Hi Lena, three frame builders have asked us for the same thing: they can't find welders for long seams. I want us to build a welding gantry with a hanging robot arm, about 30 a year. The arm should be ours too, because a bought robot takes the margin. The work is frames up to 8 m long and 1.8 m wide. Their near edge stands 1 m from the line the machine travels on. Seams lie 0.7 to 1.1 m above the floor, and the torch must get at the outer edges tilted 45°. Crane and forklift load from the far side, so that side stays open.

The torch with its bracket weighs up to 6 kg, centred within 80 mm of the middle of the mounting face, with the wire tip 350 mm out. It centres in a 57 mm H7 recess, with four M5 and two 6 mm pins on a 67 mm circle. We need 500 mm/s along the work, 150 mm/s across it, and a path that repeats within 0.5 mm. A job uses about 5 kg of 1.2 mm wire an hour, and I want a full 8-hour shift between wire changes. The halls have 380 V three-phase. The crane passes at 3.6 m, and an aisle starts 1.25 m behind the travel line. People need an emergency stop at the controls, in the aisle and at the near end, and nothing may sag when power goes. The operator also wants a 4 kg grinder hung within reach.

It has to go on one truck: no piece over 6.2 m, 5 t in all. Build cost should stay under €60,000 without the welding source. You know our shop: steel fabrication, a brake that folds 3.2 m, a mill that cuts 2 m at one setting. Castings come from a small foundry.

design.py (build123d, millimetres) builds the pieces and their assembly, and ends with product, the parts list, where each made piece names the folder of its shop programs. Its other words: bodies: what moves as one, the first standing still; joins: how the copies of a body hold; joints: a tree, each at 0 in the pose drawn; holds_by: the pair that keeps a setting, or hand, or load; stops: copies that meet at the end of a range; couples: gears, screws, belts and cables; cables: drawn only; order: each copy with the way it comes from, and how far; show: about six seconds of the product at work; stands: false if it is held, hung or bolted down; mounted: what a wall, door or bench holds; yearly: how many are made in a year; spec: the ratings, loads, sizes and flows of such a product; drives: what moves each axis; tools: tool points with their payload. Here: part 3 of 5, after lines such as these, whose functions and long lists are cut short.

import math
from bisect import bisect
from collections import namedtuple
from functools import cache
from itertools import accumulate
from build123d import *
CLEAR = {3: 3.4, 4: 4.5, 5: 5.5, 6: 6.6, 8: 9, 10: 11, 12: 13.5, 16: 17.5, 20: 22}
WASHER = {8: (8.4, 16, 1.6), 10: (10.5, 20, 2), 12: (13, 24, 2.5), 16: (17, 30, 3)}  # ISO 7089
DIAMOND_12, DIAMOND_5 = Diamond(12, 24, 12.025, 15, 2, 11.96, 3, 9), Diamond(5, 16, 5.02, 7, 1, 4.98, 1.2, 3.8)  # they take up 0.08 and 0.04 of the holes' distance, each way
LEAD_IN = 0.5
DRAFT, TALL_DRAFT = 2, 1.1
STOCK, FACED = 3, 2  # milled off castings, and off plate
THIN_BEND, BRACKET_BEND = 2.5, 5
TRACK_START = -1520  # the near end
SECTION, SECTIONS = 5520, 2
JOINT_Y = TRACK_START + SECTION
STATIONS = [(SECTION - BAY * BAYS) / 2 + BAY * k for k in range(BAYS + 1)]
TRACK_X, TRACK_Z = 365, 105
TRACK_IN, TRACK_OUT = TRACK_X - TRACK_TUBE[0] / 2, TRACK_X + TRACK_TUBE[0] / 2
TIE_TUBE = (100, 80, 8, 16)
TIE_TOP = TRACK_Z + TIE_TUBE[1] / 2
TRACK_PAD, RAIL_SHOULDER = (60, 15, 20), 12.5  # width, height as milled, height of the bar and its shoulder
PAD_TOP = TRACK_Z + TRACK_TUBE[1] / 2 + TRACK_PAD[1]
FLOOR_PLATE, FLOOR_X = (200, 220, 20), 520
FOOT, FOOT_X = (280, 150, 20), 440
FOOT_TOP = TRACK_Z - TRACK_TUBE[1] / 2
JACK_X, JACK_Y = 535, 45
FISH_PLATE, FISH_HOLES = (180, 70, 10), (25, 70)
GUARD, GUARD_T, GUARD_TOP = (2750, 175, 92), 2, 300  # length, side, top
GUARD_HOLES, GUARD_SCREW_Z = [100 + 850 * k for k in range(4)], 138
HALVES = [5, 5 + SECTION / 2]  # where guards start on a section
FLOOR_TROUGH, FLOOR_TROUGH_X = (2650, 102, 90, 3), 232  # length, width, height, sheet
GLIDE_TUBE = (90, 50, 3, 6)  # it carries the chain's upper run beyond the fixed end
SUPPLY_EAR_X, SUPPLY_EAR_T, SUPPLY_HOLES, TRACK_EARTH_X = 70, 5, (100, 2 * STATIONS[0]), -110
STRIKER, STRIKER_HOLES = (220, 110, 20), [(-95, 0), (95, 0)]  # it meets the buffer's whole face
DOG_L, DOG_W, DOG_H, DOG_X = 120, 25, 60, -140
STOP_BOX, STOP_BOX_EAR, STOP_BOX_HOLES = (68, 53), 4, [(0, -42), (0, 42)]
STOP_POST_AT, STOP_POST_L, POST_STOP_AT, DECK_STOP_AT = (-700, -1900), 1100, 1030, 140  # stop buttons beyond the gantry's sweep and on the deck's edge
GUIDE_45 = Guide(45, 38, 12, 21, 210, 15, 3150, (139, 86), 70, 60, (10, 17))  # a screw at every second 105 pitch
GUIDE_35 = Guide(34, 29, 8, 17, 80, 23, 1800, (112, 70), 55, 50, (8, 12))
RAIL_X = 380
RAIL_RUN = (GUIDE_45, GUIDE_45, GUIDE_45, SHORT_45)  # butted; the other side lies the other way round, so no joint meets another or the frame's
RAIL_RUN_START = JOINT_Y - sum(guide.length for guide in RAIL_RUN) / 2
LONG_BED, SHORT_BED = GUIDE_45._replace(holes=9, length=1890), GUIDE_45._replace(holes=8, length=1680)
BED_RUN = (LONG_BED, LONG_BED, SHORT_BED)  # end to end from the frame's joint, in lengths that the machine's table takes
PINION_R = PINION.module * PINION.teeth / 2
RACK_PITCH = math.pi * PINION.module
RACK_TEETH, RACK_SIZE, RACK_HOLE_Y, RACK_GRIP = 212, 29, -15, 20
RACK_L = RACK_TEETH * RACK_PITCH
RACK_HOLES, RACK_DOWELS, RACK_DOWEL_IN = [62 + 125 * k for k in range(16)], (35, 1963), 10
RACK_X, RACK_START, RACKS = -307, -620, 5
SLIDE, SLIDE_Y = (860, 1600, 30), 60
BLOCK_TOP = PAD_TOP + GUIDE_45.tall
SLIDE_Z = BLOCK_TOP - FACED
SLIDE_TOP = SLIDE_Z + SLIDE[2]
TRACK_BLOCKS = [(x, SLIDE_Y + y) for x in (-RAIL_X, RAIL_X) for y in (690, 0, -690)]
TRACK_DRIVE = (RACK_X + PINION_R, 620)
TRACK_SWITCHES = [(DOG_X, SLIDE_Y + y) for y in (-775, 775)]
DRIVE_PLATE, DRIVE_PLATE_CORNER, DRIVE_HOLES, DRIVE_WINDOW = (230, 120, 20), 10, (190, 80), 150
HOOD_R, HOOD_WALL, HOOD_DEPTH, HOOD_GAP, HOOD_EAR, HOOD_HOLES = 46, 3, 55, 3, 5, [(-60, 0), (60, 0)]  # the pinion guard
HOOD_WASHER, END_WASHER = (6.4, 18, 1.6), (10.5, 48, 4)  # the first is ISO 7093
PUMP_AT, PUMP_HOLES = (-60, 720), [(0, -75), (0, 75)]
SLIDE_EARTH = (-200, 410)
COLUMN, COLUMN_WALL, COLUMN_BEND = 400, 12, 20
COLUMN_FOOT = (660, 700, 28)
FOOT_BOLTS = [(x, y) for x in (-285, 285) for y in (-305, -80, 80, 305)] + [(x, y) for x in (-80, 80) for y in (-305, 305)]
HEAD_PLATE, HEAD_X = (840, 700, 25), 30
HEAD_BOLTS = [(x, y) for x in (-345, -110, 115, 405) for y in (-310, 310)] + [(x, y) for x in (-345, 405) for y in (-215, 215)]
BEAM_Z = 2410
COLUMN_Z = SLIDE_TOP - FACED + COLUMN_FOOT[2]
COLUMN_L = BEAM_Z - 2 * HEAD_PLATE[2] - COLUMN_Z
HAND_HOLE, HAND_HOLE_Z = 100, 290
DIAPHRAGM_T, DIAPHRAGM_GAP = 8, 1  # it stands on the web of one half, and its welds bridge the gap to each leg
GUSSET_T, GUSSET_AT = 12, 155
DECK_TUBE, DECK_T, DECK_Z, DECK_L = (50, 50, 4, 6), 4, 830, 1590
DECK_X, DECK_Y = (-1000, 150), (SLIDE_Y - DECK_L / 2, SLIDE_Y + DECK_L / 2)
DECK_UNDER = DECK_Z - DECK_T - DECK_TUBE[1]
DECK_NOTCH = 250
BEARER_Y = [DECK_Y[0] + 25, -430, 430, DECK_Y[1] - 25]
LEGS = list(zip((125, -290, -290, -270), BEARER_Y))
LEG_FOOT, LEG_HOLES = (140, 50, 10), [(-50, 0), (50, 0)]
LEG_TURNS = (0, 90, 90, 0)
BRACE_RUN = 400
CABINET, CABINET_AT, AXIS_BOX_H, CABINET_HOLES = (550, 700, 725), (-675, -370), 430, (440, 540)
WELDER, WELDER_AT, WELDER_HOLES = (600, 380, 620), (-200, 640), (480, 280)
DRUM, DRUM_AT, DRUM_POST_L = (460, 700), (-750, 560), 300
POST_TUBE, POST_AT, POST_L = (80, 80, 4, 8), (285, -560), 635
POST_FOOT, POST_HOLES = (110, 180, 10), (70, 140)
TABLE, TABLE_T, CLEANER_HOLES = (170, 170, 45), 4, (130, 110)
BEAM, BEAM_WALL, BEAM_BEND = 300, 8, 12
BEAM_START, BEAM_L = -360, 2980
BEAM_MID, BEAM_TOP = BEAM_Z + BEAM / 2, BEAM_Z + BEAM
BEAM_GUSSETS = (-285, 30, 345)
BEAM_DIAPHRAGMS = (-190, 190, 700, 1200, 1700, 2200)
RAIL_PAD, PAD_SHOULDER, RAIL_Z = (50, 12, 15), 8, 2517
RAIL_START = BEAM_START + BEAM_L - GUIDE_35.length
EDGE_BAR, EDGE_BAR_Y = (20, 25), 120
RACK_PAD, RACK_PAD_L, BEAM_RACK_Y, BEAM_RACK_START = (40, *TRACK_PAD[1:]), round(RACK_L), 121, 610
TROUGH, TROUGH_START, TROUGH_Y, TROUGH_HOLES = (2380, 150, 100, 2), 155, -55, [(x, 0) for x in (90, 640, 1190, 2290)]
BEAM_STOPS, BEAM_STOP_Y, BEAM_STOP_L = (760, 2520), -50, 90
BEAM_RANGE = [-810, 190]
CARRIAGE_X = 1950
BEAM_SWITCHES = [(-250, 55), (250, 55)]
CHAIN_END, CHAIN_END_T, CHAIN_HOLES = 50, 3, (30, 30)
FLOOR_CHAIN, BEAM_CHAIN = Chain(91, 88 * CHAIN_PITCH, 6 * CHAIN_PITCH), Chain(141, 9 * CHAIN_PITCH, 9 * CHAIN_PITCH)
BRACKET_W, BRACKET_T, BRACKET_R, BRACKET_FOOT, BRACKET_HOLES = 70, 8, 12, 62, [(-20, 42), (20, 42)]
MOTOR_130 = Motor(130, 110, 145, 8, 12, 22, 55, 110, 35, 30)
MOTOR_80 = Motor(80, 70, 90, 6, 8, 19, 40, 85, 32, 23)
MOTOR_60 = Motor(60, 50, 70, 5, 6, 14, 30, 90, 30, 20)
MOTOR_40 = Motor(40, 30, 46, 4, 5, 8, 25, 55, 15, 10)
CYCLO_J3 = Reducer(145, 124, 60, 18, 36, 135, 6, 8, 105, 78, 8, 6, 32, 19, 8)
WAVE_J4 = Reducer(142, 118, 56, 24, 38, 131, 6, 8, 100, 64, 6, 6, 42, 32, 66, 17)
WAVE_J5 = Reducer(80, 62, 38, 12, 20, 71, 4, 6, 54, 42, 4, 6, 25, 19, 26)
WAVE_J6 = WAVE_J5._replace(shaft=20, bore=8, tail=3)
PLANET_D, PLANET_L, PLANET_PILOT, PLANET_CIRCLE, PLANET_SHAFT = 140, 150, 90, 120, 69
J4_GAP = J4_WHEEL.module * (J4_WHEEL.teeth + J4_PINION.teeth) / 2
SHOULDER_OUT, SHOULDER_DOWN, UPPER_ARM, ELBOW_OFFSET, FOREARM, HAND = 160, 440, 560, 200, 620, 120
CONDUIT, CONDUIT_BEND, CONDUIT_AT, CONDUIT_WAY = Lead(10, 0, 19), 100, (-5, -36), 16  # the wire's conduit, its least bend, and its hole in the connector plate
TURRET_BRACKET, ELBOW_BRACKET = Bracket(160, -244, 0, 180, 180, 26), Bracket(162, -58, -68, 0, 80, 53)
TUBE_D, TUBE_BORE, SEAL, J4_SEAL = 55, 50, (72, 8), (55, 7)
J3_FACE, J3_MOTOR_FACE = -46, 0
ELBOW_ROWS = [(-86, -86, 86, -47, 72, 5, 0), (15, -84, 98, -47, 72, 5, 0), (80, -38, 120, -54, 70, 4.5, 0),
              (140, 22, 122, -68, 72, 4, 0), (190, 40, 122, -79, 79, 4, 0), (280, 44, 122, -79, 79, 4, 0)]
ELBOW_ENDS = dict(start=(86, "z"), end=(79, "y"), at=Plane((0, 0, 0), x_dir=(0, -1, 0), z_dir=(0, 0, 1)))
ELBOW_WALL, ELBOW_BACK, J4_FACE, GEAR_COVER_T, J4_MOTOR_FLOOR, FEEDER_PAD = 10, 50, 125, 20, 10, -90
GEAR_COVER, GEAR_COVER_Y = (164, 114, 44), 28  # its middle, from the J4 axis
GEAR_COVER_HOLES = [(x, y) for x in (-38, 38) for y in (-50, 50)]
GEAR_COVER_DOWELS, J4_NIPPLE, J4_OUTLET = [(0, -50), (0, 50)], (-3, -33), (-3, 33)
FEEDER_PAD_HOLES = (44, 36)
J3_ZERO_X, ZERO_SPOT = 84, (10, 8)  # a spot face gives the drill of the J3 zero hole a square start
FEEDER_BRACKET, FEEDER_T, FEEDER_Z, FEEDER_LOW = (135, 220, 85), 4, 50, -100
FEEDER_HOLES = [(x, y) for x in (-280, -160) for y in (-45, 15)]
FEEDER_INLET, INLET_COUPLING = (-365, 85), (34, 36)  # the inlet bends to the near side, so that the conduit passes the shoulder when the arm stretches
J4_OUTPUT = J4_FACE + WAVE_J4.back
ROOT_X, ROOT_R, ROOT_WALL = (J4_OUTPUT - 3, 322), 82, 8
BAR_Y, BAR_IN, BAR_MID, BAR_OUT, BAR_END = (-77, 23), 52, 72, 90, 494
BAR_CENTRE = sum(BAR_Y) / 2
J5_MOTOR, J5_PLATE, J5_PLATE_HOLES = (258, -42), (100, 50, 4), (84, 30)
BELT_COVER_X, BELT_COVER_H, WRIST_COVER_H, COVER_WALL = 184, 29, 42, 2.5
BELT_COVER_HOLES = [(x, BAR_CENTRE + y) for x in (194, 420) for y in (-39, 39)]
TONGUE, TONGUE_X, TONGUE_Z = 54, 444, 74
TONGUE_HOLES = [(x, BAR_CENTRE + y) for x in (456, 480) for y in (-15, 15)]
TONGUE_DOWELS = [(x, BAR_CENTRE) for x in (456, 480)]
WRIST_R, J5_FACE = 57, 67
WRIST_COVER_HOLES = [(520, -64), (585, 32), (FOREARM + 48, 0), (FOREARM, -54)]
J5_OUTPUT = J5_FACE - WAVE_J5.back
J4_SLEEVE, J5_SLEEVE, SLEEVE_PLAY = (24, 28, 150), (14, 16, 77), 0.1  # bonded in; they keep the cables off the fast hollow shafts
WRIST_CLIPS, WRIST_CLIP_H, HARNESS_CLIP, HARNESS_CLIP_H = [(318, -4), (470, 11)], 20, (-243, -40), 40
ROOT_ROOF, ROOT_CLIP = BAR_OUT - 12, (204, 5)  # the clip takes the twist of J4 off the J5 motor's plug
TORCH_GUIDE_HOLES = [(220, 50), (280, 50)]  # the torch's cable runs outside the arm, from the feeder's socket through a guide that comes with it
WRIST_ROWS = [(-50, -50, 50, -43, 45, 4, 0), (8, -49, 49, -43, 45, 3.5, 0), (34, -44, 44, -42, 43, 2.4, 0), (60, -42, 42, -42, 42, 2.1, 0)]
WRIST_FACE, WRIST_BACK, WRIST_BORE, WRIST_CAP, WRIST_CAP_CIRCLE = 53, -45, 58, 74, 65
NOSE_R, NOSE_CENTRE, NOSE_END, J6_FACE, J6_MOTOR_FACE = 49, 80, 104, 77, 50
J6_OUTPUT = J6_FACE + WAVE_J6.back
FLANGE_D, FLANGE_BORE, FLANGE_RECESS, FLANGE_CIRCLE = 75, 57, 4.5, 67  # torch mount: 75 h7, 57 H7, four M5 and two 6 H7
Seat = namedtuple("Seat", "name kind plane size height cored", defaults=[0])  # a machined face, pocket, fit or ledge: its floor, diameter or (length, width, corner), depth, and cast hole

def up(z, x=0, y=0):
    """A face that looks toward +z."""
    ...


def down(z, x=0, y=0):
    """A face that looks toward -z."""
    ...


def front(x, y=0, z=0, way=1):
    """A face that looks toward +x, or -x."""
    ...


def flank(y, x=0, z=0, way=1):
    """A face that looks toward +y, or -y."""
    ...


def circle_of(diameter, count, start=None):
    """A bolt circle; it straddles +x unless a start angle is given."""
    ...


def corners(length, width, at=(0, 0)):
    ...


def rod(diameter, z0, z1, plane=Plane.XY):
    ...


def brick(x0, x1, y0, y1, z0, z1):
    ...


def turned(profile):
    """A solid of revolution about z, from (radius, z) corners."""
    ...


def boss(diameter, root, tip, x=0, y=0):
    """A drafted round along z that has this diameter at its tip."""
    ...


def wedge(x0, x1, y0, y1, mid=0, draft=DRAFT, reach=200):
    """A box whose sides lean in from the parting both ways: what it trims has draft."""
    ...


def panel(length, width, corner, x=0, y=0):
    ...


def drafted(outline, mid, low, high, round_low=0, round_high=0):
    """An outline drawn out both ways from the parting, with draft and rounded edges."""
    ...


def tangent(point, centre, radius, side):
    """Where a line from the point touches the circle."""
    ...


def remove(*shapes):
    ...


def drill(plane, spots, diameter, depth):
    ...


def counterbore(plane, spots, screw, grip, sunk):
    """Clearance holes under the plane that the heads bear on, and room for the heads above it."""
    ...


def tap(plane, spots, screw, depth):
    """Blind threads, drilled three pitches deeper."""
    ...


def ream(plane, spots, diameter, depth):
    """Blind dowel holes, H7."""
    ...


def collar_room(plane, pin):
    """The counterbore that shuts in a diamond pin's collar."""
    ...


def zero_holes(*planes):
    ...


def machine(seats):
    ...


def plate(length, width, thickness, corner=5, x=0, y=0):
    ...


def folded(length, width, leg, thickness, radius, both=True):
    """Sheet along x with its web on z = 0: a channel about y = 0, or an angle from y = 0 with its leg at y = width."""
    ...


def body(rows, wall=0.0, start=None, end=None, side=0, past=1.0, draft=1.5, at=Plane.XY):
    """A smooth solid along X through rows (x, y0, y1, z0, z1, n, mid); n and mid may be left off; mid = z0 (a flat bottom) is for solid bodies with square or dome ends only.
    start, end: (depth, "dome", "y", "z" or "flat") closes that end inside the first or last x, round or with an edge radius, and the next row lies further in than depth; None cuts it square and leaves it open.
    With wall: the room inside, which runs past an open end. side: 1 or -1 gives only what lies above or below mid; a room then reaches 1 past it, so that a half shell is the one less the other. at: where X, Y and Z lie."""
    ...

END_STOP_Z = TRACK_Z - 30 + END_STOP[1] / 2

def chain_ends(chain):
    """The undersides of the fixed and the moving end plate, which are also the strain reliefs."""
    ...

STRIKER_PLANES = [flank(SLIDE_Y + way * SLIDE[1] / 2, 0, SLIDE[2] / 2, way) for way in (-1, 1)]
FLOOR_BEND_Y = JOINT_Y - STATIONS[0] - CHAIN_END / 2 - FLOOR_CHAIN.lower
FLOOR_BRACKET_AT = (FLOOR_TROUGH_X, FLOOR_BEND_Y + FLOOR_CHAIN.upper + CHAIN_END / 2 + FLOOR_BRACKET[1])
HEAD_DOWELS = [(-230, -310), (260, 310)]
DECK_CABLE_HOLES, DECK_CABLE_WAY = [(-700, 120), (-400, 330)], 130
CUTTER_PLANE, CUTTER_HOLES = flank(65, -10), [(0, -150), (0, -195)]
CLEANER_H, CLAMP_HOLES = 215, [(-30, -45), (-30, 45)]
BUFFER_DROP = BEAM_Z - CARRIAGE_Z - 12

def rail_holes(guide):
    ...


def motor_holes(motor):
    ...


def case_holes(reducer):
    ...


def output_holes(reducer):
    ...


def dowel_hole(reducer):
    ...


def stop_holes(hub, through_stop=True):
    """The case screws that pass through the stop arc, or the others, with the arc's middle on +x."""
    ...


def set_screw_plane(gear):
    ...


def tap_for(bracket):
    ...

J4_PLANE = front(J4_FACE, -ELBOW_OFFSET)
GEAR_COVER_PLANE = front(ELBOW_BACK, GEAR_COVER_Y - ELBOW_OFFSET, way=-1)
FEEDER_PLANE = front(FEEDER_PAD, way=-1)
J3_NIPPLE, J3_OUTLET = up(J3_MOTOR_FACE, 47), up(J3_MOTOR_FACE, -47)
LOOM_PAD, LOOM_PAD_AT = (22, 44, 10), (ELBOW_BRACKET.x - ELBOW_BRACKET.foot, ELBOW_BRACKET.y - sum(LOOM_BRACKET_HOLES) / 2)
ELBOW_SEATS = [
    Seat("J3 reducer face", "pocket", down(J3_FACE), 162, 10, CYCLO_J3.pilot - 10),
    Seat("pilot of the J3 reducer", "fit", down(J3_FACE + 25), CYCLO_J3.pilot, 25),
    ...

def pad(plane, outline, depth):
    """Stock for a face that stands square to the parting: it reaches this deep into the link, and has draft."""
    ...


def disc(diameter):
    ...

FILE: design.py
@cache
def elbow_skin():
    with BuildPart() as part:
        add(body(ELBOW_ROWS, **ELBOW_ENDS))
        remove(brick(-100, 100, -300, -50, -100, 100) - wedge(ELBOW_BACK - 5.5, 400, -400, 400) - wedge(-400, 400, -85, 400))
        add(boss(154, -6, J3_FACE - STOCK))
        add(pad(J4_PLANE, disc(150), 40))
        add(pad(FEEDER_PLANE, disc(72), 25))
        add(drafted(panel(*LOOM_PAD, *LOOM_PAD_AT), 0, ELBOW_BRACKET.z - STOCK, 0))
        remove(boss(116, 90, J3_MOTOR_FACE + STOCK))
        remove(boss(CYCLO_J3.pilot - 10, -70, J3_FACE + 22))
    return part.part


@cache
def elbow_bores():
    """Gear room and reducer bore, with their core prints."""
    with BuildPart() as part:
        extrude(GEAR_COVER_PLANE.offset(45) * panel(J4_GAP + 78, 84, 41, 2), -84)
        add(rod(100, -50, 0, J4_PLANE))
        add(rod(WAVE_J4.pilot - 7, -16, 45, J4_PLANE))
        add(wedge(ELBOW_BACK - 40, J4_FACE + 40, -400, 400), mode=Mode.INTERSECT)
    return part.part


@cache
def elbow_room():
    with BuildPart() as part:
        add(body(ELBOW_ROWS, ELBOW_WALL, **ELBOW_ENDS))
        add(brick(ELBOW_BACK + 6, 200, -124, -20, -100, 100), mode=Mode.INTERSECT)
        remove(rod(146, -100, 100), rod(168, -100, J3_FACE + 20))
        add(elbow_bores())
    return part.part


def make_elbow():
    with BuildPart() as part:
        add(elbow_skin())
        remove(elbow_room())
        machine(ELBOW_SEATS)
        tap(down(J3_FACE), case_holes(CYCLO_J3), CYCLO_J3.screw, 14)
        tap(up(J3_MOTOR_FACE), motor_holes(MOTOR_80), MOTOR_80.screw, 14)
        drill(J3_NIPPLE, [(0, 0)], 6, 22)
        drill(J3_OUTLET, [(0, 0)], 6, 22)
        tap(J4_PLANE, case_holes(WAVE_J4), WAVE_J4.screw, 13)
        tap(GEAR_COVER_PLANE, GEAR_COVER_HOLES, 5, 12)
        ream(GEAR_COVER_PLANE, GEAR_COVER_DOWELS, 5, 9)
        drill(front(J3_ZERO_X + ZERO_SPOT[1]), [(0, 0)], *ZERO_SPOT)
        zero_holes(front(J3_ZERO_X), up(79, 98, -ELBOW_OFFSET))
        tap(FEEDER_PLANE, corners(*FEEDER_PAD_HOLES), 6, 14)
        tap_for(ELBOW_BRACKET)
    return part.part


def make_gear_cover():
    """Dowelled to the elbow, it sets the gears' centre distance, and its lip seal closes their grease room."""
    with BuildPart() as part:
        plate(*GEAR_COVER[:2], GEAR_COVER_T, GEAR_COVER[2])
        machine(GEAR_COVER_SEATS)
        drill(up(GEAR_COVER_T), GEAR_COVER_HOLES, CLEAR[5], GEAR_COVER_T)
        drill(up(GEAR_COVER_T), [J4_NIPPLE, J4_OUTLET], 6, GEAR_COVER_T)
        drill(up(J4_MOTOR_FLOOR, J4_GAP - GEAR_COVER_Y), motor_holes(MOTOR_60), MOTOR_60.screw, J4_MOTOR_FLOOR)
        ream(down(0), GEAR_COVER_DOWELS, 5, 9)
        collar_room(down(0, *GEAR_COVER_DOWELS[-1]), DIAMOND_5)
    return part.part


GEAR_COVER_SEATS = [
    Seat("pilot of the J4 motor", "fit", down(J4_MOTOR_FLOOR + 0.5, J4_GAP - GEAR_COVER_Y), MOTOR_60.pilot, J4_MOTOR_FLOOR + 0.5),
    Seat("seat of the lip seal", "fit", down(J4_SEAL[1], -GEAR_COVER_Y), *J4_SEAL),
    Seat("room for the hollow shaft", "pocket", down(J4_SEAL[1] + 3, -GEAR_COVER_Y), WAVE_J4.shaft + 4, 3),
    Seat("seat of the sleeve", "pocket", down(GEAR_COVER_T + 0.5, -GEAR_COVER_Y), J4_SLEEVE[1] + SLEEVE_PLAY, GEAR_COVER_T - J4_SEAL[1] - 2.5),
    Seat("J4 motor face", "pocket", up(J4_MOTOR_FLOOR, J4_GAP - GEAR_COVER_Y), (MOTOR_60.frame + 6, MOTOR_60.frame + 6, 11), GEAR_COVER_T - J4_MOTOR_FLOOR),
]
BRACKET_PLANE = Plane((FEEDER_PAD - FEEDER_BRACKET[1], FEEDER_LOW, FEEDER_Z), x_dir=(0, 1, 0), z_dir=(0, 0, -1))


def make_feeder_bracket():
    with BuildPart() as part:
        folded(*FEEDER_BRACKET, FEEDER_T, BRACKET_BEND, both=False)
        drill(up(FEEDER_T), [(y - FEEDER_LOW, x - BRACKET_PLANE.origin.X) for x, y in FEEDER_HOLES], CLEAR[6], FEEDER_T)
        drill(up(FEEDER_T), [(HARNESS_CLIP[1] - FEEDER_LOW, HARNESS_CLIP[0] - BRACKET_PLANE.origin.X)], 4, FEEDER_T)
        drill(flank(FEEDER_BRACKET[1], -FEEDER_LOW, FEEDER_Z), corners(*FEEDER_PAD_HOLES), CLEAR[6], FEEDER_T)
    return part.part


def make_wire_feeder():
    """Four-roll feeder on an insulating foot, in the elbow's frame."""
    face, mouth = FEEDER_Z - FEEDER_T, up(CONDUIT_BEND, *FEEDER_INLET)
    with BuildPart() as part:
        extrude(up(-50) * panel(190, 170, 14, -215, 20), face + 50)
        extrude(up(-40) * panel(110, 50, 10, -140, 115), 80)
        add(rod(84, -45, 30, up(0, -290, 135)))
        add(Solid.revolve(mouth * disc(22), 90, Axis(mouth.origin + (CONDUIT_BEND, 0, 0), (0, -1, 0))))
        add(rod(INLET_COUPLING[0], 0, INLET_COUPLING[1], mouth))
        add(rod(34, 0, 14, front(-85, 115)))  # torch socket
        add(rod(10, 0, 30, flank(140, -160)))
        add(rod(24, 0, 22, flank(166, -160)))
        for x, y in corners(56, 34, (-215, 70)):
            add(rod(32, 0, 14, up(face, x, y)))
        tap(up(face), FEEDER_HOLES, 6, 14)
        extrude(up(face) * panel(90, 70, 8, -220, -15), -2, mode=Mode.SUBTRACT)
    return part.part


# ---------------------------------------------------------------- forearm
ROOT_PLANE = front(J4_OUTPUT, way=-1)
ROOT_GRIP, BAR_POCKET = 14, (104, 58, 14, 382, BAR_CENTRE)
FOREARM_SEATS = [
    Seat("cover face", "face", up(BAR_OUT, 326), (364, 190, 10), STOCK),
    Seat("pocket of the wrist's tongue", "pocket", up(TONGUE_Z, TONGUE_X + 33, BAR_CENTRE), (72, TONGUE + 4, 11), BAR_OUT - TONGUE_Z),
    Seat("root face", "face", front(ROOT_X[0], 0, 6, way=-1), (180, 180, 10), 6),
    Seat("pilot of the J4 reducer", "fit", ROOT_PLANE, WAVE_J4.output, 3),
    Seat("cable way", "pocket", ROOT_PLANE.offset(-22), WAVE_J4.bore + 4, 22),
    Seat("finger hole for the wrist's leads", "pocket", front(ROOT_X[1] - 18), WAVE_J4.bore + 4, 18),
]


def root_section(inset, top):
    """Round about the J4 axis on the far side, flat on the belt's side."""
    radius = ROOT_R - inset
    wide = (radius + top * math.tan(math.radians(DRAFT)), top)
    side = [tangent(wide, (0, 0), radius, -1), wide]
    with BuildSketch(Plane.YZ) as sketch:
        with BuildLine():
            Polyline(*side, *[(-y, z) for y, z in side[::-1]])
            ThreePointArc((-side[0][0], side[0][1]), (0, -radius), side[0])
        make_face()
        if inset:
            fillet(sketch.vertices().group_by(Axis.Y)[-1], inset)
    return sketch.sketch

@cache
def forearm_skin():
    with BuildSketch() as bar:
        Polygon((280, BAR_Y[0]), (BAR_END, BAR_Y[0]), (BAR_END, BAR_Y[1]), (462, BAR_Y[1]), (280, 68), align=None)
        fillet(bar.vertices(), 10)
    with BuildPart() as part:
        extrude(root_section(0, BAR_OUT + STOCK), BAR_END)
        add(wedge(ROOT_X[0] - 5.8, ROOT_X[1], -200, 200, BAR_OUT + 5, TALL_DRAFT), mode=Mode.INTERSECT)
        fillet([e for e in part.edges() if e.center().X > 300 and e.center().Z < BAR_OUT], 10)
        add(drafted(bar.sketch, BAR_OUT + STOCK, BAR_IN, BAR_OUT + STOCK, 7))
    return part.part


@cache
def forearm_room():
    with BuildPart() as part:
        start = J4_OUTPUT + ROOT_GRIP + 2
        extrude(Pos(start) * root_section(ROOT_WALL, ROOT_ROOF), ROOT_X[1] - ROOT_WALL - 5 - start)
        fillet([e for face in part.faces().filter_by(Axis.X) for e in face.edges()], 5)
        extrude(up(60) * panel(66, 80, 10, J5_MOTOR[0], BAR_CENTRE), BAR_OUT + STOCK - 60)
        add(drafted(panel(*BAR_POCKET), BAR_OUT + STOCK, BAR_IN + 9, BAR_OUT + STOCK, 6))
    return part.part


def make_forearm():
    with BuildPart() as part:
        add(forearm_skin())
        remove(forearm_room())
        machine(FOREARM_SEATS)
        counterbore(front(J4_OUTPUT + ROOT_GRIP), output_holes(WAVE_J4), WAVE_J4.out_screw, ROOT_GRIP, 3)
        drill(front(ROOT_X[1]), output_holes(WAVE_J4), 13, 20)  # for the key
        drill(up(BAR_OUT), corners(*J5_PLATE_HOLES, J5_MOTOR) + BELT_COVER_HOLES[:2] + [ROOT_CLIP], 4, 14)
        tap(up(BAR_OUT), BELT_COVER_HOLES[2:] + WRIST_CLIPS, 4, 10)
        tap(up(TONGUE_Z), TONGUE_HOLES, 6, 13)
        ream(up(TONGUE_Z), TONGUE_DOWELS, 5, 9)
        drill(up(BAR_OUT), TORCH_GUIDE_HOLES, 6, 14)
        zero_holes(up(BAR_OUT, J4_OUTPUT + 7))
    return part.part


def make_motor_plate():
    """Slotted, to tension the belt."""
    with BuildPart() as part:
        plate(*J5_PLATE)
        with BuildSketch():
            Circle(MOTOR_40.pilot / 2 + 0.25)
            with Locations(corners(*J5_PLATE_HOLES)):
                SlotOverall(8, CLEAR[4])
        extrude(amount=J5_PLATE[2], mode=Mode.SUBTRACT)
        drill(up(J5_PLATE[2]), motor_holes(MOTOR_40), MOTOR_40.screw, J5_PLATE[2])
    return part.part


def screw_posts(spots, height):
    """Posts inside a cover, with the screws sunk to 5 above the joint."""
    add([rod(12, 0, height, up(0, x, y)) for x, y in spots])
    counterbore(up(5), spots, 4, 5, 50)


def make_belt_cover():
    width = BAR_Y[1] - BAR_Y[0] - 2
    with BuildPart() as part:
        add(drafted(panel(400, width, 12, BELT_COVER_X + 200, BAR_CENTRE), 0, 0, BELT_COVER_H, 0, 8))
        remove(drafted(panel(400, width - 2 * COVER_WALL, 12 - COVER_WALL, BELT_COVER_X + COVER_WALL + 200, BAR_CENTRE), 0, 0, BELT_COVER_H - COVER_WALL, 0, 8 - COVER_WALL))
        remove(brick(BAR_END, 700, -100, 100, -1, 50))
        screw_posts(BELT_COVER_HOLES, BELT_COVER_H - 2)
    return part.part


# ---------------------------------------------------------------- wrist
J5_PLANE = down(J5_FACE, FOREARM)
WRIST_BASE_SEATS = [
    Seat("cover face", "face", up(BAR_OUT, 560, -10), (244, 142, 10), STOCK),
    Seat("tongue", "pocket", down(TONGUE_Z, BAR_END - 31, BAR_CENTRE), (64, 84, 11), STOCK),
    Seat("J5 reducer face", "pocket", J5_PLANE, WAVE_J5.outer + 2, J5_FACE - BAR_IN),
    Seat("pilot of the J5 reducer", "fit", down(BAR_OUT + 0.5, FOREARM), WAVE_J5.pilot, BAR_OUT + 0.5 - J5_FACE),
]


def wrist_outline(inset):
    radius, centre = WRIST_R - inset, (FOREARM, 0)
    low, high, chin = (BAR_END + 2 + inset, BAR_Y[0] + inset), (BAR_END + 2 + inset, BAR_Y[1] - inset), (FOREARM + 22 - inset / 2, -68 + inset)
    with BuildSketch() as sketch:
        with BuildLine():
            first, last = tangent(high, centre, radius, -1), tangent(chin, centre, radius, 1)
            FilletPolyline(first, high, low, chin, last, radius=22 - inset)
            ThreePointArc(last, (FOREARM + radius, 0), first)
        make_face()
    return sketch.sketch


@cache
def wrist_base_skin():
    with BuildPart() as part:
        add(drafted(wrist_outline(0), BAR_MID, BAR_IN, BAR_OUT + STOCK, 9))
        add(drafted(panel(70, TONGUE, 10, TONGUE_X + 35, BAR_CENTRE), BAR_MID, TONGUE_Z - STOCK, BAR_OUT + STOCK))
        remove(drafted(panel(54, 60, 14, 540, -20), BAR_OUT + 4, BAR_MID, BAR_OUT + 4, 6))
        remove(*[boss(WAVE_J5.pilot - 10, end, BAR_MID, FOREARM) for end in (BAR_IN - 1, BAR_OUT + 4)])
    return part.part


def make_wrist_base():
    with BuildPart() as part:
        add(wrist_base_skin())
        machine(WRIST_BASE_SEATS)
        counterbore(up(TONGUE_Z + 9), TONGUE_HOLES, 6, 9, 7)
        drill(up(BAR_OUT), TONGUE_DOWELS, 5, BAR_OUT - TONGUE_Z)
        collar_room(down(TONGUE_Z, *TONGUE_DOWELS[-1]), DIAMOND_5)
        tap(J5_PLANE, case_holes(WAVE_J5), WAVE_J5.screw, 10)
        tap(up(BAR_OUT), WRIST_COVER_HOLES, 4, 10)
        zero_holes(flank(WRIST_R, FOREARM, BAR_MID + 6))
    return part.part


def make_wrist_cover():
    outside = drafted(wrist_outline(1), 0, 0, WRIST_COVER_H, 0, 18)
    with BuildPart() as part:
        add(outside)
        remove(drafted(wrist_outline(1 + COVER_WALL), 0, 0, WRIST_COVER_H - COVER_WALL, 0, 18 - COVER_WALL) - [rod(12, 0, 50, up(0, x, y)) for x, y in WRIST_COVER_HOLES])
        remove(brick(BAR_END, BAR_END + 24, -54, 14, 0, BELT_COVER_H - 4))
        counterbore(up(5), WRIST_COVER_HOLES, 4, 5, 50)
    return part.part


WRIST_GRIP = 9
WRIST_SEATS = [
    Seat("hub face", "face", up(J5_OUTPUT + 2), (70, 70, 10), STOCK),
    Seat("pilot of the J5 reducer", "fit", up(J5_OUTPUT), WAVE_J5.output, 2),
    Seat("cap face", "face", down(WRIST_BACK), (80, 80, 10), STOCK),
    Seat("nose face", "face", front(WRIST_FACE), (92, 92, 10), 6),
    Seat("pilot of the nose", "fit", front(WRIST_FACE - 8), WRIST_BORE + 2, 8),
]


@cache
def wrist_skin():
    with BuildPart() as part:
        add(body(WRIST_ROWS, start=(50, "z")))
        add(wedge(-200, WRIST_FACE + 4.5, -200, 200, mid=0.5), mode=Mode.INTERSECT)
        add(boss(64, 6, J5_OUTPUT + 2 + STOCK))
        add(boss(WRIST_CAP, -6, WRIST_BACK - STOCK))
    return part.part


@cache
def wrist_room():
    with BuildPart() as part:
        add(rod(WRIST_BORE - 2, -35, WRIST_FACE + 35, front(0)))
        fillet(part.edges().filter_by(GeomType.CIRCLE).sort_by(Axis.X)[0], 12)
        add(boss(52, 0, WRIST_BACK - 25))
        add(boss(52, 0, J5_OUTPUT - WRIST_GRIP - 2))
        add(drafted(Pos(0, -7) * disc(66), 0, -30, 30, 12, 12))  # the J6 lead and its plug pass beside the motor
    return part.part


def make_wrist_housing():
    with BuildPart() as part:
        add(wrist_skin())
        remove(wrist_room())
        machine(WRIST_SEATS)
        counterbore(down(J5_OUTPUT - WRIST_GRIP), output_holes(WAVE_J5), WAVE_J5.out_screw, WRIST_GRIP, 3)
        drill(up(J5_OUTPUT), [(0, 0)], J5_SLEEVE[1] + SLEEVE_PLAY, 14)
        tap(down(WRIST_BACK), circle_of(WRIST_CAP_CIRCLE, 4), 3, 7)
        tap(front(WRIST_FACE), case_holes(WAVE_J6), WAVE_J6.screw, 10)
        zero_holes(flank(50, 0, 6))
    return part.part


def make_wrist_cap():
    with BuildPart() as part:
        add(turned([(0, 0), (WRIST_CAP / 2, 0), (WRIST_CAP / 2, 3), (28, 3), (24, 5), (0, 5)]))
        drill(up(3), circle_of(WRIST_CAP_CIRCLE, 4), CLEAR[3], 3)
    return part.part


def nose_radius(z):
    return math.sqrt(NOSE_R ** 2 - (z - NOSE_CENTRE) ** 2)


NOSE_SPIGOT = [(WRIST_BORE / 2 + 0.48, J6_MOTOR_FACE), (WRIST_BORE / 2 + 0.98, J6_MOTOR_FACE + LEAD_IN), (WRIST_BORE / 2 + 0.98, WRIST_FACE), (nose_radius(WRIST_FACE), WRIST_FACE)]
NOSE_INSIDE = [(WAVE_J6.outer / 2 + 0.5, NOSE_END), (WAVE_J6.outer / 2 + 0.5, J6_FACE), (WAVE_J6.pilot / 2 + LEAD_IN, J6_FACE), (WAVE_J6.pilot / 2, J6_FACE - LEAD_IN),
               (WAVE_J6.pilot / 2, J6_MOTOR_FACE + 8), (MOTOR_40.pilot / 2, J6_MOTOR_FACE + 8), (MOTOR_40.pilot / 2, J6_MOTOR_FACE)]


def make_wrist_nose():
    """The ball that holds the J6 motor and reducer; z runs from the wrist centre."""
    with BuildPart() as part:
        with BuildSketch(Plane.XZ):
            with BuildLine():
                Polyline((nose_radius(NOSE_END), NOSE_END), *NOSE_INSIDE, *NOSE_SPIGOT)
                ThreePointArc(NOSE_SPIGOT[-1], (NOSE_R, NOSE_CENTRE), (nose_radius(NOSE_END), NOSE_END))
            make_face()
        revolve()
        drill(up(J6_FACE), case_holes(WAVE_J6), CLEAR[WAVE_J6.screw], J6_FACE - WRIST_FACE)
        drill(down(J6_MOTOR_FACE), motor_holes(MOTOR_40), MOTOR_40.screw, 8)
        zero_holes(front(NOSE_R, 0, J6_FACE - 5))
    return part.part


FLANGE_L, FLANGE_GRIP, FLANGE_HOLE = HAND - J6_OUTPUT, 13, 25


def make_tool_flange():
    outer, bore, pilot = FLANGE_D / 2, FLANGE_BORE / 2, WAVE_J6.output / 2
    with BuildPart() as part:
        add(turned([(FLANGE_HOLE / 2, 0), (pilot, 0), (pilot, -3 + LEAD_IN), (pilot + LEAD_IN, -3), (outer - LEAD_IN, -3), (outer, -3 + LEAD_IN), (outer, FLANGE_L - LEAD_IN), (outer - LEAD_IN, FLANGE_L),
                    (bore + LEAD_IN, FLANGE_L), (bore, FLANGE_L - LEAD_IN), (bore, FLANGE_L - FLANGE_RECESS), (FLANGE_HOLE / 2, FLANGE_L - FLANGE_RECESS)]))
        counterbore(up(FLANGE_GRIP), output_holes(WAVE_J6), WAVE_J6.out_screw, FLANGE_GRIP, 8)
        tap(up(FLANGE_L), circle_of(FLANGE_CIRCLE, 4), 5, 10)
        ream(up(FLANGE_L), circle_of(FLANGE_CIRCLE, 2), 6, 6)
        zero_holes(front(outer, 0, FLANGE_GRIP))
    return part.part


# ---------------------------------------------------------------- where each copy stands, in the order of assembly
COPIES, JOINS = [], []
X, Y, Z = Vector(1, 0, 0), Vector(0, 1, 0), Vector(0, 0, 1)


def at(origin, x_dir=X, z_dir=Z):
    return Plane(origin, x_dir=x_dir, z_dir=z_dir).location


def out(frame, way=Z):
    """A direction of a frame, in the product."""
    return (frame * Pos(way)).position - frame.position


def put(piece, moves_with, places, way=Z, travel=300):
    """Notes the copies of a piece, and gives their step."""
    names = []
    for place in places if isinstance(places, list) else [places]:
        names.append(f"{piece}-{1 + sum(copy[1] == piece for copy in COPIES)}")
        COPIES.append((names[-1], piece, moves_with, place))
    return {"put": names, "from": [round(v, 4) for v in way], "travel": travel}


def screws(size, length, moves_with, frames, spots, kind="Screw"):
    """The heads bear on the frames' xy planes, which all look the same way."""
    frames = frames if isinstance(frames, list) else [frames]
    return put(f"{kind} M{size}x{length}", moves_with, [frame * Pos(x, y) for frame in frames for x, y in spots], out(frames[0]), length + 20)


def unit(*steps):
    """The parts of one bought unit go in together."""
    return {**steps[0], "put": [name for step in steps for name in step["put"]]}


def group(name, steps, way=Z, travel=500):
    return [{"group": name, "steps": steps}, {"put": ["@" + name], "from": [round(v, 4) for v in way], "travel": travel}]


def sideways(step, *ways):
    """Screws with something over them come in from the nearest of these sides."""
    places = {name: place.position for name, _, _, place in COPIES if name in step["put"]}
    middle = sum(places.values(), Vector()) / len(places)
    sides = {name: max(ways, key=(position - middle).dot) for name, position in places.items()}
    return [{"put": [name for name in sides if sides[name] == way], "path": [list(Vector(step["from"]) * step["travel"]), list(way * 900)]} for way in ways]


def first(step):
    return step["put"][0]


def joined(step, how, *others):
    JOINS.extend([name, other if isinstance(other, str) else first(other), how] for name in step["put"] for other in others)
    return step


def welded(step, *others):
    """MAG fillet welds."""
    return joined(step, "weld", *others)


def servo(motor, frame, fixed, turning, travel=120):
    name = f"Motor {motor.frame}"
    return unit(put(f"{name} stator", fixed, frame, -out(frame), travel), put(f"{name} rotor", turning, frame), put(f"{name} brake", fixed, frame), put(f"{name} encoder", fixed, frame))


def servo_screws(motor, length, frame, fixed):
    return screws(motor.screw, length, fixed, frame * down(-motor.flange).location, motor_holes(motor))


def gearing(name, frame, case_on, output_on, turning, spin=0, angle=0):
    return unit(put(f"{name} reducer case", case_on, frame, -out(frame), 160), put(f"{name} reducer output", output_on, frame * Rot(0, 0, angle)), put(f"{name} reducer input", turning, frame * Rot(0, 0, spin)))


def case_screws(reducer, length, frame, case_on):
    return screws(reducer.screw, length, case_on, frame * down(reducer.front).location, case_holes(reducer))


def output_screws(reducer, length, grip, frame, output_on):
    return screws(reducer.out_screw, length, output_on, frame * down(-grip).location, output_holes(reducer))


def output_dowel(name, reducer, frame, output_on):
    """Pressed in with its relieved sides toward the joint's axis and away from it."""
    return joined(put("Diamond pin 12", output_on, [frame * Pos(x, y) for x, y in dowel_hole(reducer)], -out(frame), 40), "press", f"{name} reducer output-1")


def dowel_pair(pin, moves_with, face, spots, holder):
    """A round dowel and a diamond pin that is relieved toward it, both pressed halfway into this face of the holder."""
    near, far = (Vector(*spot) for spot in spots)
    return [joined(put(f"Dowel {pin.size}x{pin.length}", moves_with, face * Pos(near - Z * pin.length / 2), out(face), 40), "press", holder),
            joined(put(f"Diamond pin {pin.size}", moves_with, face * at(far, near - far, -Z), out(face), 40), "press", holder)]


def washered(reducer, length, grip, frame, output_on):
    """Output screws on hardened washers, which spread their load on the casting."""
    size = reducer.out_screw
    return [put(f"Washer M{size}", output_on, [frame * down(-grip).location * Pos(x, y) for x, y in output_holes(reducer)], -out(frame), 30),
            output_screws(reducer, length, grip + WASHER[size][2], frame, output_on)]


def stop_arc(name, hub, length, frame, case_on):
    """The arc lies on the reducer's flange, under longer case screws."""
    seat, (thick, size) = frame * Rot(0, 0, hub.stop.middle) * down(hub.reducer.front).location, (hub.stop.thick, hub.reducer.screw)
    return [screws(size, length, case_on, seat, stop_holes(hub, False)), put(f"{name} stop", case_on, seat, out(seat), 60),
            screws(size, length + thick, case_on, seat * Pos(0, 0, thick), stop_holes(hub))]


def o_ring(name, reducer, frame, case_on):
    return put(f"{name} O-ring", case_on, frame * Pos(0, 0, reducer.back + 6), out(frame), 80)


def keyed(piece, gear, frame, turning, way):
    return [put(piece, turning, frame, way, 70), screws(6, 12, turning, frame * set_screw_plane(gear).location, [(0, 0)], "Set screw")]


TRACK_RACKS = [at((RACK_X, RACK_START + RACK_L * (k + 1), PAD_TOP), -Y) for k in range(RACKS)]


def track_section(number):
    start = TRACK_START + SECTION * number
    beams = [put("Track beam", "ground", at((-TRACK_X, start, TRACK_Z), -X, Y)), put("Track beam", "ground", at((TRACK_X, start + SECTION, TRACK_Z), X, -Y), X)]
    way = (1, -1)[number]  # toward the frame's joint
    *stations, inner = [at((-TRACK_IN, start + y, TRACK_Z), Y, X) for y in STATIONS[::way]]
    ties, middle = welded(put("Cross tie", "ground", stations, X), *beams), welded(put("Middle tie", "ground", inner, X), *beams)
    steps = [beams[0], ties, middle, beams[1]]
    for side, beam in zip((-1, 1), beams):
        for bed, y in zip(BED_RUN, accumulate((bed.length for bed in BED_RUN), initial=0)):
            place = at((side * RAIL_X, JOINT_Y - way * (y + bed.length / 2) - side * bed.length / 2, PAD_TOP - TRACK_PAD[1]), side * Y)
            steps.append(welded(put("Rail bed" if bed is LONG_BED else "Short rail bed", "ground", place), beam))
    for piece, frame in zip(("Rack pad", "Rack pad", ("Near rack bed", "Far rack bed")[number]), TRACK_RACKS[::way]):
        steps.append(welded(put(piece, "ground", frame * Pos(0, 0, -RACK_PAD[1])), beams[0]))
    for side, beam in zip((-1, 1), beams):
        feet = welded(put("Foot", "ground", [at((side * FOOT_X, start + y, FOOT_TOP - FOOT[2]), side * X) for y in STATIONS], -Z), beam)
        ribs = welded(put("Foot rib", "ground", [at((side * TRACK_OUT, start + y + side * GUSSET_T / 2, FOOT_TOP), side * X, -side * Y) for y in STATIONS], side * X), beam)
        JOINS.extend([rib, foot, "weld"] for rib, foot in zip(ribs["put"], feet["put"]))
        steps += [feet, ribs]
    bearers = [first(middle), *ties["put"][::-1]]
    for k in range(2 - number):  # stitch-welded, so that no screw head stands under the chain and the troughs are earthed with the track
        place = at((FLOOR_TROUGH_X, JOINT_Y - way * (STATIONS[0] - TIE_TUBE[0] / 2) - (k + 1 - number) * FLOOR_TROUGH[0], TIE_TOP), Y)
        steps.append(welded(put("Floor trough", "ground", place), *bearers[4 * k:4 * k + 4]))
    if number:
        steps.append(welded(put("Glide bar", "ground", place * front(0, 0, FLOOR_TROUGH[3] + GLIDE_TUBE[1] / 2).location), steps[-1]))
    end, tie = start + STATIONS[-number], first(ties)
    steps.append(welded(put("End stop", "ground", at((0, end - way * TIE_TUBE[0] / 2, END_STOP_Z), way * X, -way * Y), -way * Y), tie))
    steps.append(welded(put("Switch dog", "ground", at((DOG_X, end + way * 15, TIE_TOP), way * Y)), tie))
    steps.append(put("Track buffer", "ground", at((0, end - way * TIE_TUBE[0] / 2, SLIDE_Z + SLIDE[2] / 2), X, way * Y), way * Y, 60))
    jacks = [(side * JACK_X, start + y - side * JACK_Y) for side in (-1, 1) for y in STATIONS]
    clamps = [(side * JACK_X, start + y + side * JACK_Y) for side in (-1, 1) for y in STATIONS]
    steps.append(screws(16, 60, "ground", Pos(0, 0, FLOOR_PLATE[2] + 60), jacks, "Bolt"))
    return [*group(f"track section {number + 1}", steps), put("Washer M16", "ground", [Pos(x, y, FOOT_TOP) for x, y in clamps], Z, 30),
            screws(16, 45, "ground", Pos(0, 0, FOOT_TOP + 3), clamps, "Bolt")]


def rack(frame, moves_with):
    """Its dowel holes are reamed with the bed's, once the pitch across its joints is set."""
    bar = put("Rack", moves_with, frame)
    return [bar, screws(8, 30, moves_with, frame * Pos(0, 0, RACK_GRIP), [(x, RACK_HOLE_Y) for x in RACK_HOLES]),
            joined(put("Dowel 8x40", moves_with, [frame * Pos(x, RACK_HOLE_Y, -RACK_DOWEL_IN) for x in RACK_DOWELS], Z, 60), "press", bar)]


def stop_box(frame, moves_with):
    return [unit(put("Stop box", moves_with, frame, out(frame), 60), put("Stop box button", moves_with, frame * Pos(0, 0, STOP_BOX[1]))),
            screws(5, 12, moves_with, frame * Pos(0, 0, STOP_BOX_EAR), STOP_BOX_HOLES)]


STOP_POST_F = at((*STOP_POST_AT, POST_FOOT[2]), -X)
POST_STOP_F = STOP_POST_F * flank(POST_TUBE[1] / 2, 0, POST_STOP_AT).location


def track():
    steps = [put("Floor plate", "ground", [at((side * FLOOR_X, TRACK_START + SECTION * k + y, 0), side * X) for k in range(SECTIONS) for side in (-1, 1) for y in STATIONS])]
    steps += track_section(0) + track_section(1)
    for side in (-1, 1):
        frame = at((side * TRACK_IN, JOINT_Y, TRACK_Z), Y, -side * X)
        steps += [put("Fish plate", "ground", frame), screws(8, 20, "ground", frame * Pos(0, 0, FISH_PLATE[2]), [(end * x, 0) for x in FISH_HOLES for end in (-1, 1)])]
    for side in (-1, 1):
        run = RAIL_RUN[::-side]
        for guide, y in zip(run, accumulate((guide.length for guide in run), initial=RAIL_RUN_START)):
            frame = at((side * RAIL_X, y, PAD_TOP), Y)
            steps += [put("Track rail" if guide is GUIDE_45 else "Short track rail", "ground", frame),
                      screws(guide.screw, 35, "ground", frame * Pos(0, 0, guide.grip), [(x, 0) for x in rail_holes(guide)])]
    for frame in TRACK_RACKS:
        steps += rack(frame, "ground")
    post = put("Stop post", "ground", STOP_POST_F)
    return steps + [
        put("Supply box", "ground", Pos(0, JOINT_Y, TIE_TOP)), screws(6, 14, "ground", Pos(SUPPLY_EAR_X, JOINT_Y, TIE_TOP + SUPPLY_EAR_T), corners(*SUPPLY_HOLES)),
        put("Earth stud", "ground", [Pos(TRACK_EARTH_X, JOINT_Y + way * STATIONS[0], TIE_TOP) for way in (-1, 1)], Z, 40),
        *group("stop post", [post, welded(put("Post foot", "ground", Pos(*STOP_POST_AT), -Z), post)]), *stop_box(POST_STOP_F, "ground"),
    ]


def guards():
    steps = []
    for side in (-1, 1):
        frames = [at((side * (TRACK_OUT + GUARD_T), TRACK_START + SECTION * k + y + (GUARD[0] if side > 0 else 0), GUARD_TOP - GUARD[1]), -side * Y, -side * X) for k in range(SECTIONS) for y in HALVES]
        steps += [put("Guard", "ground", frames, side * X), screws(6, 10, "ground", [frame * down(0).location for frame in frames], [(x, GUARD_TOP - GUARD[1] - GUARD_SCREW_Z) for x in GUARD_HOLES])]
    return steps


def travel_drive(name, frame, rack_frame, carrier_body):
    """Gearbox, plate and pinion; the frame lies on the gearbox's output face, and the pinion stands in a gap of the rack."""
    along = (rack_frame.inverse() * frame).position.X
    square = Pos(frame.position) * at((0, 0, 0), out(rack_frame, X))
    ears = square * down(-DRIVE_PLATE[2] - HOOD_EAR).location
    spin = square * Rot(0, 0, -90 - math.degrees(along % RACK_PITCH / PINION_R))
    pinion, rotor = f"{name.lower()} pinion", f"{name.lower()} rotor"
    return group(f"{name.lower()} drive", [
        unit(put(f"{name} gearbox case", carrier_body, frame), put(f"{name} gearbox output", pinion, spin), put(f"{name} gearbox input", rotor, frame)),
        put("Drive plate", carrier_body, frame * Pos(0, 0, -DRIVE_PLATE[2]), -Z, 100),
        screws(10, 25, carrier_body, frame * down(10 - DRIVE_PLATE[2]).location, circle_of(PLANET_CIRCLE, 4)),
        put("Pinion", pinion, spin * Pos(0, 0, -PLANET_SHAFT), -Z, 60),
        put("End washer", pinion, spin * Pos(0, 0, -PLANET_SHAFT - END_WASHER[2]), -Z, 30),
        screws(10, 20, pinion, spin * down(-PLANET_SHAFT - END_WASHER[2]).location, [(0, 0)]),
        put("Pinion guard", carrier_body, square * Pos(0, 0, -DRIVE_PLATE[2]), -Z, 80),
        put("Washer M6", carrier_body, [ears * Pos(x, y) for x, y in HOOD_HOLES], -Z, 20),
        screws(6, 16, carrier_body, ears * Pos(0, 0, HOOD_WASHER[2]), HOOD_HOLES),
    ], -Z, 200)


TRACK_DRIVE_F = at((*TRACK_DRIVE, BLOCK_TOP), -Y)
TRACK_MOTOR_F = TRACK_DRIVE_F * down(PLANET_L).location
FLOOR_CHAIN_F = at((FLOOR_TROUGH_X, FLOOR_BEND_Y, TIE_TOP + FLOOR_TROUGH[3]), -Y)


def slide():
    top, ends = Pos(0, 0, SLIDE_TOP), [Pos(0, 0, SLIDE_Z) * end.location for end in STRIKER_PLANES]
    steps = [put("Track block", "slide", at((x, y, PAD_TOP), Y), -Y, y - TRACK_START + 150) for x, y in TRACK_BLOCKS]
    steps += group("slide", [
        put("Slide", "slide", Pos(0, 0, SLIDE_Z)),
        *travel_drive("Track", TRACK_DRIVE_F, TRACK_RACKS[0], "slide"),
        screws(12, 45, "slide", TRACK_DRIVE_F * Pos(0, 0, SLIDE[2] - FACED), corners(*DRIVE_HOLES)),
        servo(MOTOR_130, TRACK_MOTOR_F, "slide", "track rotor"), servo_screws(MOTOR_130, 25, TRACK_MOTOR_F, "slide"),
        put("Limit switch", "slide", [Pos(x, y, TIE_TOP + DOG_H + 3) for x, y in TRACK_SWITCHES], Z, 100),
        put("Lock nut", "slide", [top * Pos(x, y) for x, y in TRACK_SWITCHES], Z, 40),
        *[step for end in ends for step in (put("Striker", "slide", end, out(end), 60), screws(10, 40, "slide", end * Pos(0, 0, STRIKER[2]), STRIKER_HOLES))],
    ])
    heads = [top * Pos(x, y, -FACED if abs(y) < COLUMN_FOOT[1] / 2 else 0) for x, y in TRACK_BLOCKS]
    return steps + [screws(GUIDE_45.thread[0], 40, "slide", heads, corners(GUIDE_45.square, GUIDE_45.square))]


def energy_chain(name, chain, frame, fixed, moving, bracket, bracket_frame):
    """The chain is drawn into its trough from the bend's end, and let down on the bracket."""
    steps = [put(bracket, moving, bracket_frame), screws(8, 25, moving, bracket_frame * Pos(0, 0, BRACKET_T), BRACKET_HOLES)]
    links = unit(put(f"{name} chain", fixed, frame), put(f"{name} chain bend", moving, frame))
    return [*steps, {"put": links["put"], "path": [[0, 0, 10], [round(v) for v in out(frame, X) * (chain.lower + 900)]]},
            *[screws(6, 14, on, frame * end.offset(CHAIN_END_T).location, corners(*CHAIN_HOLES)) for on, end in zip((fixed, moving), chain_ends(chain))]]


def slide_fittings():
    top = Pos(0, 0, SLIDE_TOP)
    return [
        put("Oil pump", "slide", top * Pos(*PUMP_AT)), screws(8, 20, "slide", top * Pos(*PUMP_AT, 6), PUMP_HOLES),
        *energy_chain("Floor", FLOOR_CHAIN, FLOOR_CHAIN_F, "ground", "slide", "Chain bracket", top * Pos(*FLOOR_BRACKET_AT)), put("Earth stud", "slide", top * Pos(*SLIDE_EARTH), Z, 40),
    ]


def gussets(piece, z, upward, way):
    """The pair on the column's side that looks that way."""
    normal = way.cross(upward)
    return put(piece, "slide", [at(way * (COLUMN / 2) + Z * z + normal * (offset - GUSSET_T / 2), way, normal) for offset in (-GUSSET_AT, GUSSET_AT)], way)


def column():
    rear = put("Column half", "slide", at((-COLUMN / 2, 0, COLUMN_Z), Z, X))
    webs = welded(put("Column diaphragm", "slide", [Pos(-DIAPHRAGM_GAP, 0, COLUMN_Z + z) for z in (550, 1150, 1750)], X, 450), rear)
    fore = welded(put("Column half", "slide", at((COLUMN / 2, 0, COLUMN_Z), Z, -X), X), rear)
    foot = welded(put("Column foot", "slide", Pos(0, 0, SLIDE_TOP - FACED), -Z), rear, fore)
    head = welded(put("Column head", "slide", Pos(0, 0, COLUMN_Z + COLUMN_L)), rear, fore)
    steps = [rear, webs, fore, foot, head]
    for way in (X, Y, -X, -Y):
        for step, flange in ((gussets("Foot gusset", COLUMN_Z, Z, way), foot), (gussets("Front gusset" if way == X else "Head gusset", COLUMN_Z + COLUMN_L, -Z, way), head)):
            steps.append(welded(step, flange))
            JOINS.extend([name, first(fore if place.position.X > 0 else rear), "weld"] for name, _, _, place in COPIES if name in step["put"])
    steps.append(joined(put("Column grommet", "slide", front(-COLUMN / 2, 0, COLUMN_Z + HAND_HOLE_Z, way=-1).location, -X, 30), "snap", rear))
    return [*group("column", steps), *sideways(screws(20, 60, "slide", Pos(0, 0, COLUMN_Z), FOOT_BOLTS, "Bolt"), X, -X, Y / 2, -Y / 2),
            *dowel_pair(DIAMOND_12, "slide", Pos(0, 0, BEAM_Z - HEAD_PLATE[2]), HEAD_DOWELS, head)]


BACK_RAIL_F = at((DECK_X[0] + DECK_TUBE[0] / 2, DECK_Y[0], DECK_UNDER + DECK_TUBE[0] / 2), -Z, Y)
DECK_STOP_F = BACK_RAIL_F * flank(DECK_TUBE[1] / 2, 0, DECK_STOP_AT).location


def deck():
    size = DECK_TUBE[0]
    middle, leg_z = DECK_UNDER + size / 2, SLIDE_TOP + LEG_FOOT[2]
    back = put("Deck back rail", "slide", BACK_RAIL_F)
    bearers = welded(put("Deck bearer", "slide", [at((DECK_X[0] + size, y, middle), -Z, X) for y in BEARER_Y], X), back)
    near = welded(put("Deck near rail", "slide", at((DECK_X[1] - size / 2, DECK_Y[0], middle), -Z, Y), X), *bearers["put"][:2])
    far = welded(put("Deck far rail", "slide", at((DECK_X[1] - size / 2, DECK_NOTCH, middle), -Z, Y), X), *bearers["put"][2:])
    steps, feet = [back, bearers, near, far], [Pos(x, y, SLIDE_TOP) * Rot(0, 0, turn) for (x, y), turn in zip(LEGS, LEG_TURNS)]
    for (x, y), above, bearer, foot in zip(LEGS, (near, *bearers["put"][1:]), bearers["put"], feet):
        leg = welded(put("Deck leg", "slide", Pos(x, y, leg_z), -Z), above)
        steps += [leg, welded(put("Deck brace", "slide", at((x - size / 2, y, DECK_UNDER - BRACE_RUN), -X - Z, Z - X), (-X - Z).normalized()), leg, bearer),
                  welded(put("Leg foot", "slide", foot, -Z), leg)]
    steps.append(welded(put("Deck plate", "slide", Pos(0, 0, DECK_Z - DECK_T)), back, near, far, *bearers["put"]))
    steps.append(welded(put("Drum post", "slide", [Pos(*DRUM_AT, DECK_Z) * Rot(0, 0, 45 + 90 * k) * Pos((DRUM[0] + size) / 2 + 3, 0) for k in range(4)]), "Deck plate-1"))
    steps.append(joined(put("Deck grommet", "slide", [Pos(x, y, DECK_Z) for x, y in DECK_CABLE_HOLES], Z, 20), "snap", "Deck plate-1"))
    fixing = [sideways({**screws(10, 25, "slide", foot * Pos(0, 0, LEG_FOOT[2]), LEG_HOLES), "travel": 57}, way)[0] for foot, way in zip(feet, (-Y / 3, -X, -X, Y / 3))]
    return [{"group": "deck", "steps": steps}, {"put": ["@deck"], "path": [[0, 0, 60], [-1500, 0, 0]]}, *fixing]

CLEANER_F = Pos(*POST_AT, SLIDE_TOP + POST_FOOT[2] + POST_L + TABLE_T)


def equipment():
    post = put("Cleaner post", "slide", Pos(*POST_AT, SLIDE_TOP + POST_FOOT[2]) * Rot(0, 0, 180))
    under = down(-DECK_T).location
    return [
        *group("cleaner stand", [post, welded(put("Post foot", "slide", Pos(*POST_AT, SLIDE_TOP), -Z), post),
                                 welded(put("Cleaner table", "slide", CLEANER_F * down(0, -TABLE[0] / 2).location), post)], Z, 700),
        screws(10, 25, "slide", Pos(*POST_AT, SLIDE_TOP + POST_FOOT[2]), corners(*POST_HOLES)),
        put("Cleaner body", "slide", CLEANER_F, X),
        put("Cleaner head", "slide", CLEANER_F), {**screws(6, 40, "slide", CLEANER_F * Pos(0, 0, CLEANER_H + 28), CLAMP_HOLES), "travel": 140},
        put("Wire cutter", "slide", CLEANER_F, X), screws(6, 16, "slide", CLEANER_F * CUTTER_PLANE.offset(6).location, CUTTER_HOLES),
        screws(6, 16, "slide", CLEANER_F * down(-TABLE_T).location, corners(*CLEANER_HOLES)),
        unit(put("Controller", "slide", Pos(*CABINET_AT, DECK_Z), -X, 700), put("Axis cabinet", "slide", Pos(*CABINET_AT, DECK_Z + CABINET[2])),
             put("Stop button", "slide", Pos(*CABINET_AT, DECK_Z) * front(CABINET[0] / 2, 200, 200).location)),
        *sideways({**screws(10, 20, "slide", Pos(*CABINET_AT, DECK_Z) * under, corners(*CABINET_HOLES)), "travel": 80}, -X),
        put("Welding source", "slide", Pos(*WELDER_AT, DECK_Z), Y, 500), *sideways({**screws(10, 20, "slide", Pos(*WELDER_AT, DECK_Z) * under, corners(*WELDER_HOLES)), "travel": 80}, X),
        joined(put("Wire drum", "slide", Pos(*DRUM_AT, DECK_Z), Z, 400), "rests", "Deck plate-1"), *stop_box(DECK_STOP_F, "slide"),
    ]


BEAM_RACK_F = Pos(BEAM_RACK_START, BEAM_RACK_Y, BEAM_TOP + RACK_PAD[1])


def beam_side(side, x, lift=0):
    """A frame on the beam's side at the rail's height, looking outward."""
    return at((x, side * (BEAM / 2 + lift), RAIL_Z), X, side * Y)


def rail_frame(side, lift=0):
    """At the end of a rail pad, with its shoulder downward."""
    return beam_side(side, RAIL_START, lift) if side < 0 else beam_side(side, RAIL_START + GUIDE_35.length, lift) * Rot(0, 0, 180)


def beam():
    near = put("Near beam half", "slide", at((BEAM_START, -BEAM / 2, BEAM_MID), X, Y))
    webs = welded(put("Beam diaphragm", "slide", [at((x - DIAPHRAGM_T / 2, -DIAPHRAGM_GAP, BEAM_MID), Y, X) for x in BEAM_DIAPHRAGMS], Y, 350), near)
    far = welded(put("Far beam half", "slide", at((BEAM_START, BEAM / 2, BEAM_MID), X, -Y), Y), near)
    flange = welded(put("Beam flange", "slide", Pos(0, 0, BEAM_Z - HEAD_PLATE[2]), -Z), near, far)
    steps = [near, webs, far, flange]
    for side, half, end in ((-1, near, BEAM_START), (1, far, BEAM_START + BEAM_L)):
        steps += [welded(put("Beam end", "slide", at((end, 0, BEAM_MID), Y, side * X), side * X), near, far),
                  welded(put("Beam gusset", "slide", [at((x - side * GUSSET_T / 2, side * BEAM / 2, BEAM_Z), side * Y, side * X) for x in BEAM_GUSSETS], side * Y), half, flange),
                  welded(put("Rail pad", "slide", rail_frame(side), side * Y), half),
                  welded(put("Edge bar", "slide", Pos(RAIL_START, side * EDGE_BAR_Y, BEAM_Z - EDGE_BAR[1]), -Z), half)]
    stops = [at((x, BEAM_STOP_Y, BEAM_Z - BEAM_STOP_L), way) for x, way in zip(BEAM_STOPS, (X, -X))]
    steps += [welded(put("Rack pad", "slide", BEAM_RACK_F * Pos(0, 0, -RACK_PAD[1])), far), welded(put("Beam stop", "slide", stops, -Z), near),
              welded(put("Switch dog", "slide", [at((CARRIAGE_X + x + end - 20 * way, y, BEAM_TOP), way * X) for (x, y), end, way in zip(BEAM_SWITCHES, BEAM_RANGE, (-1, 1))]), far)]
    steps += [put("Beam buffer", "slide", stop * front(TIE_TUBE[0] / 2, 0, BEAM_STOP_L - BUFFER_DROP).location, out(stop, X), 60) for stop in stops]
    for side in (-1, 1):
        rail = rail_frame(side, RAIL_PAD[1])
        steps += [put("Beam rail", "slide", rail, side * Y), screws(8, 25, "slide", rail * Pos(0, 0, GUIDE_35.grip), [(x, 0) for x in rail_holes(GUIDE_35)])]
    trough = Pos(TROUGH_START, TROUGH_Y, BEAM_TOP)
    steps += [*rack(BEAM_RACK_F, "slide"), put("Beam trough", "slide", trough), screws(6, 10, "slide", trough * Pos(0, 0, TROUGH[3]), TROUGH_HOLES)]
    steps.append(joined(put("Beam grommet", "slide", Pos(0, 0, BEAM_TOP), Z, 30), "snap", near))
    return [*group("beam", steps), screws(20, 60, "slide", Pos(0, 0, BEAM_Z), HEAD_BOLTS, "Bolt")]
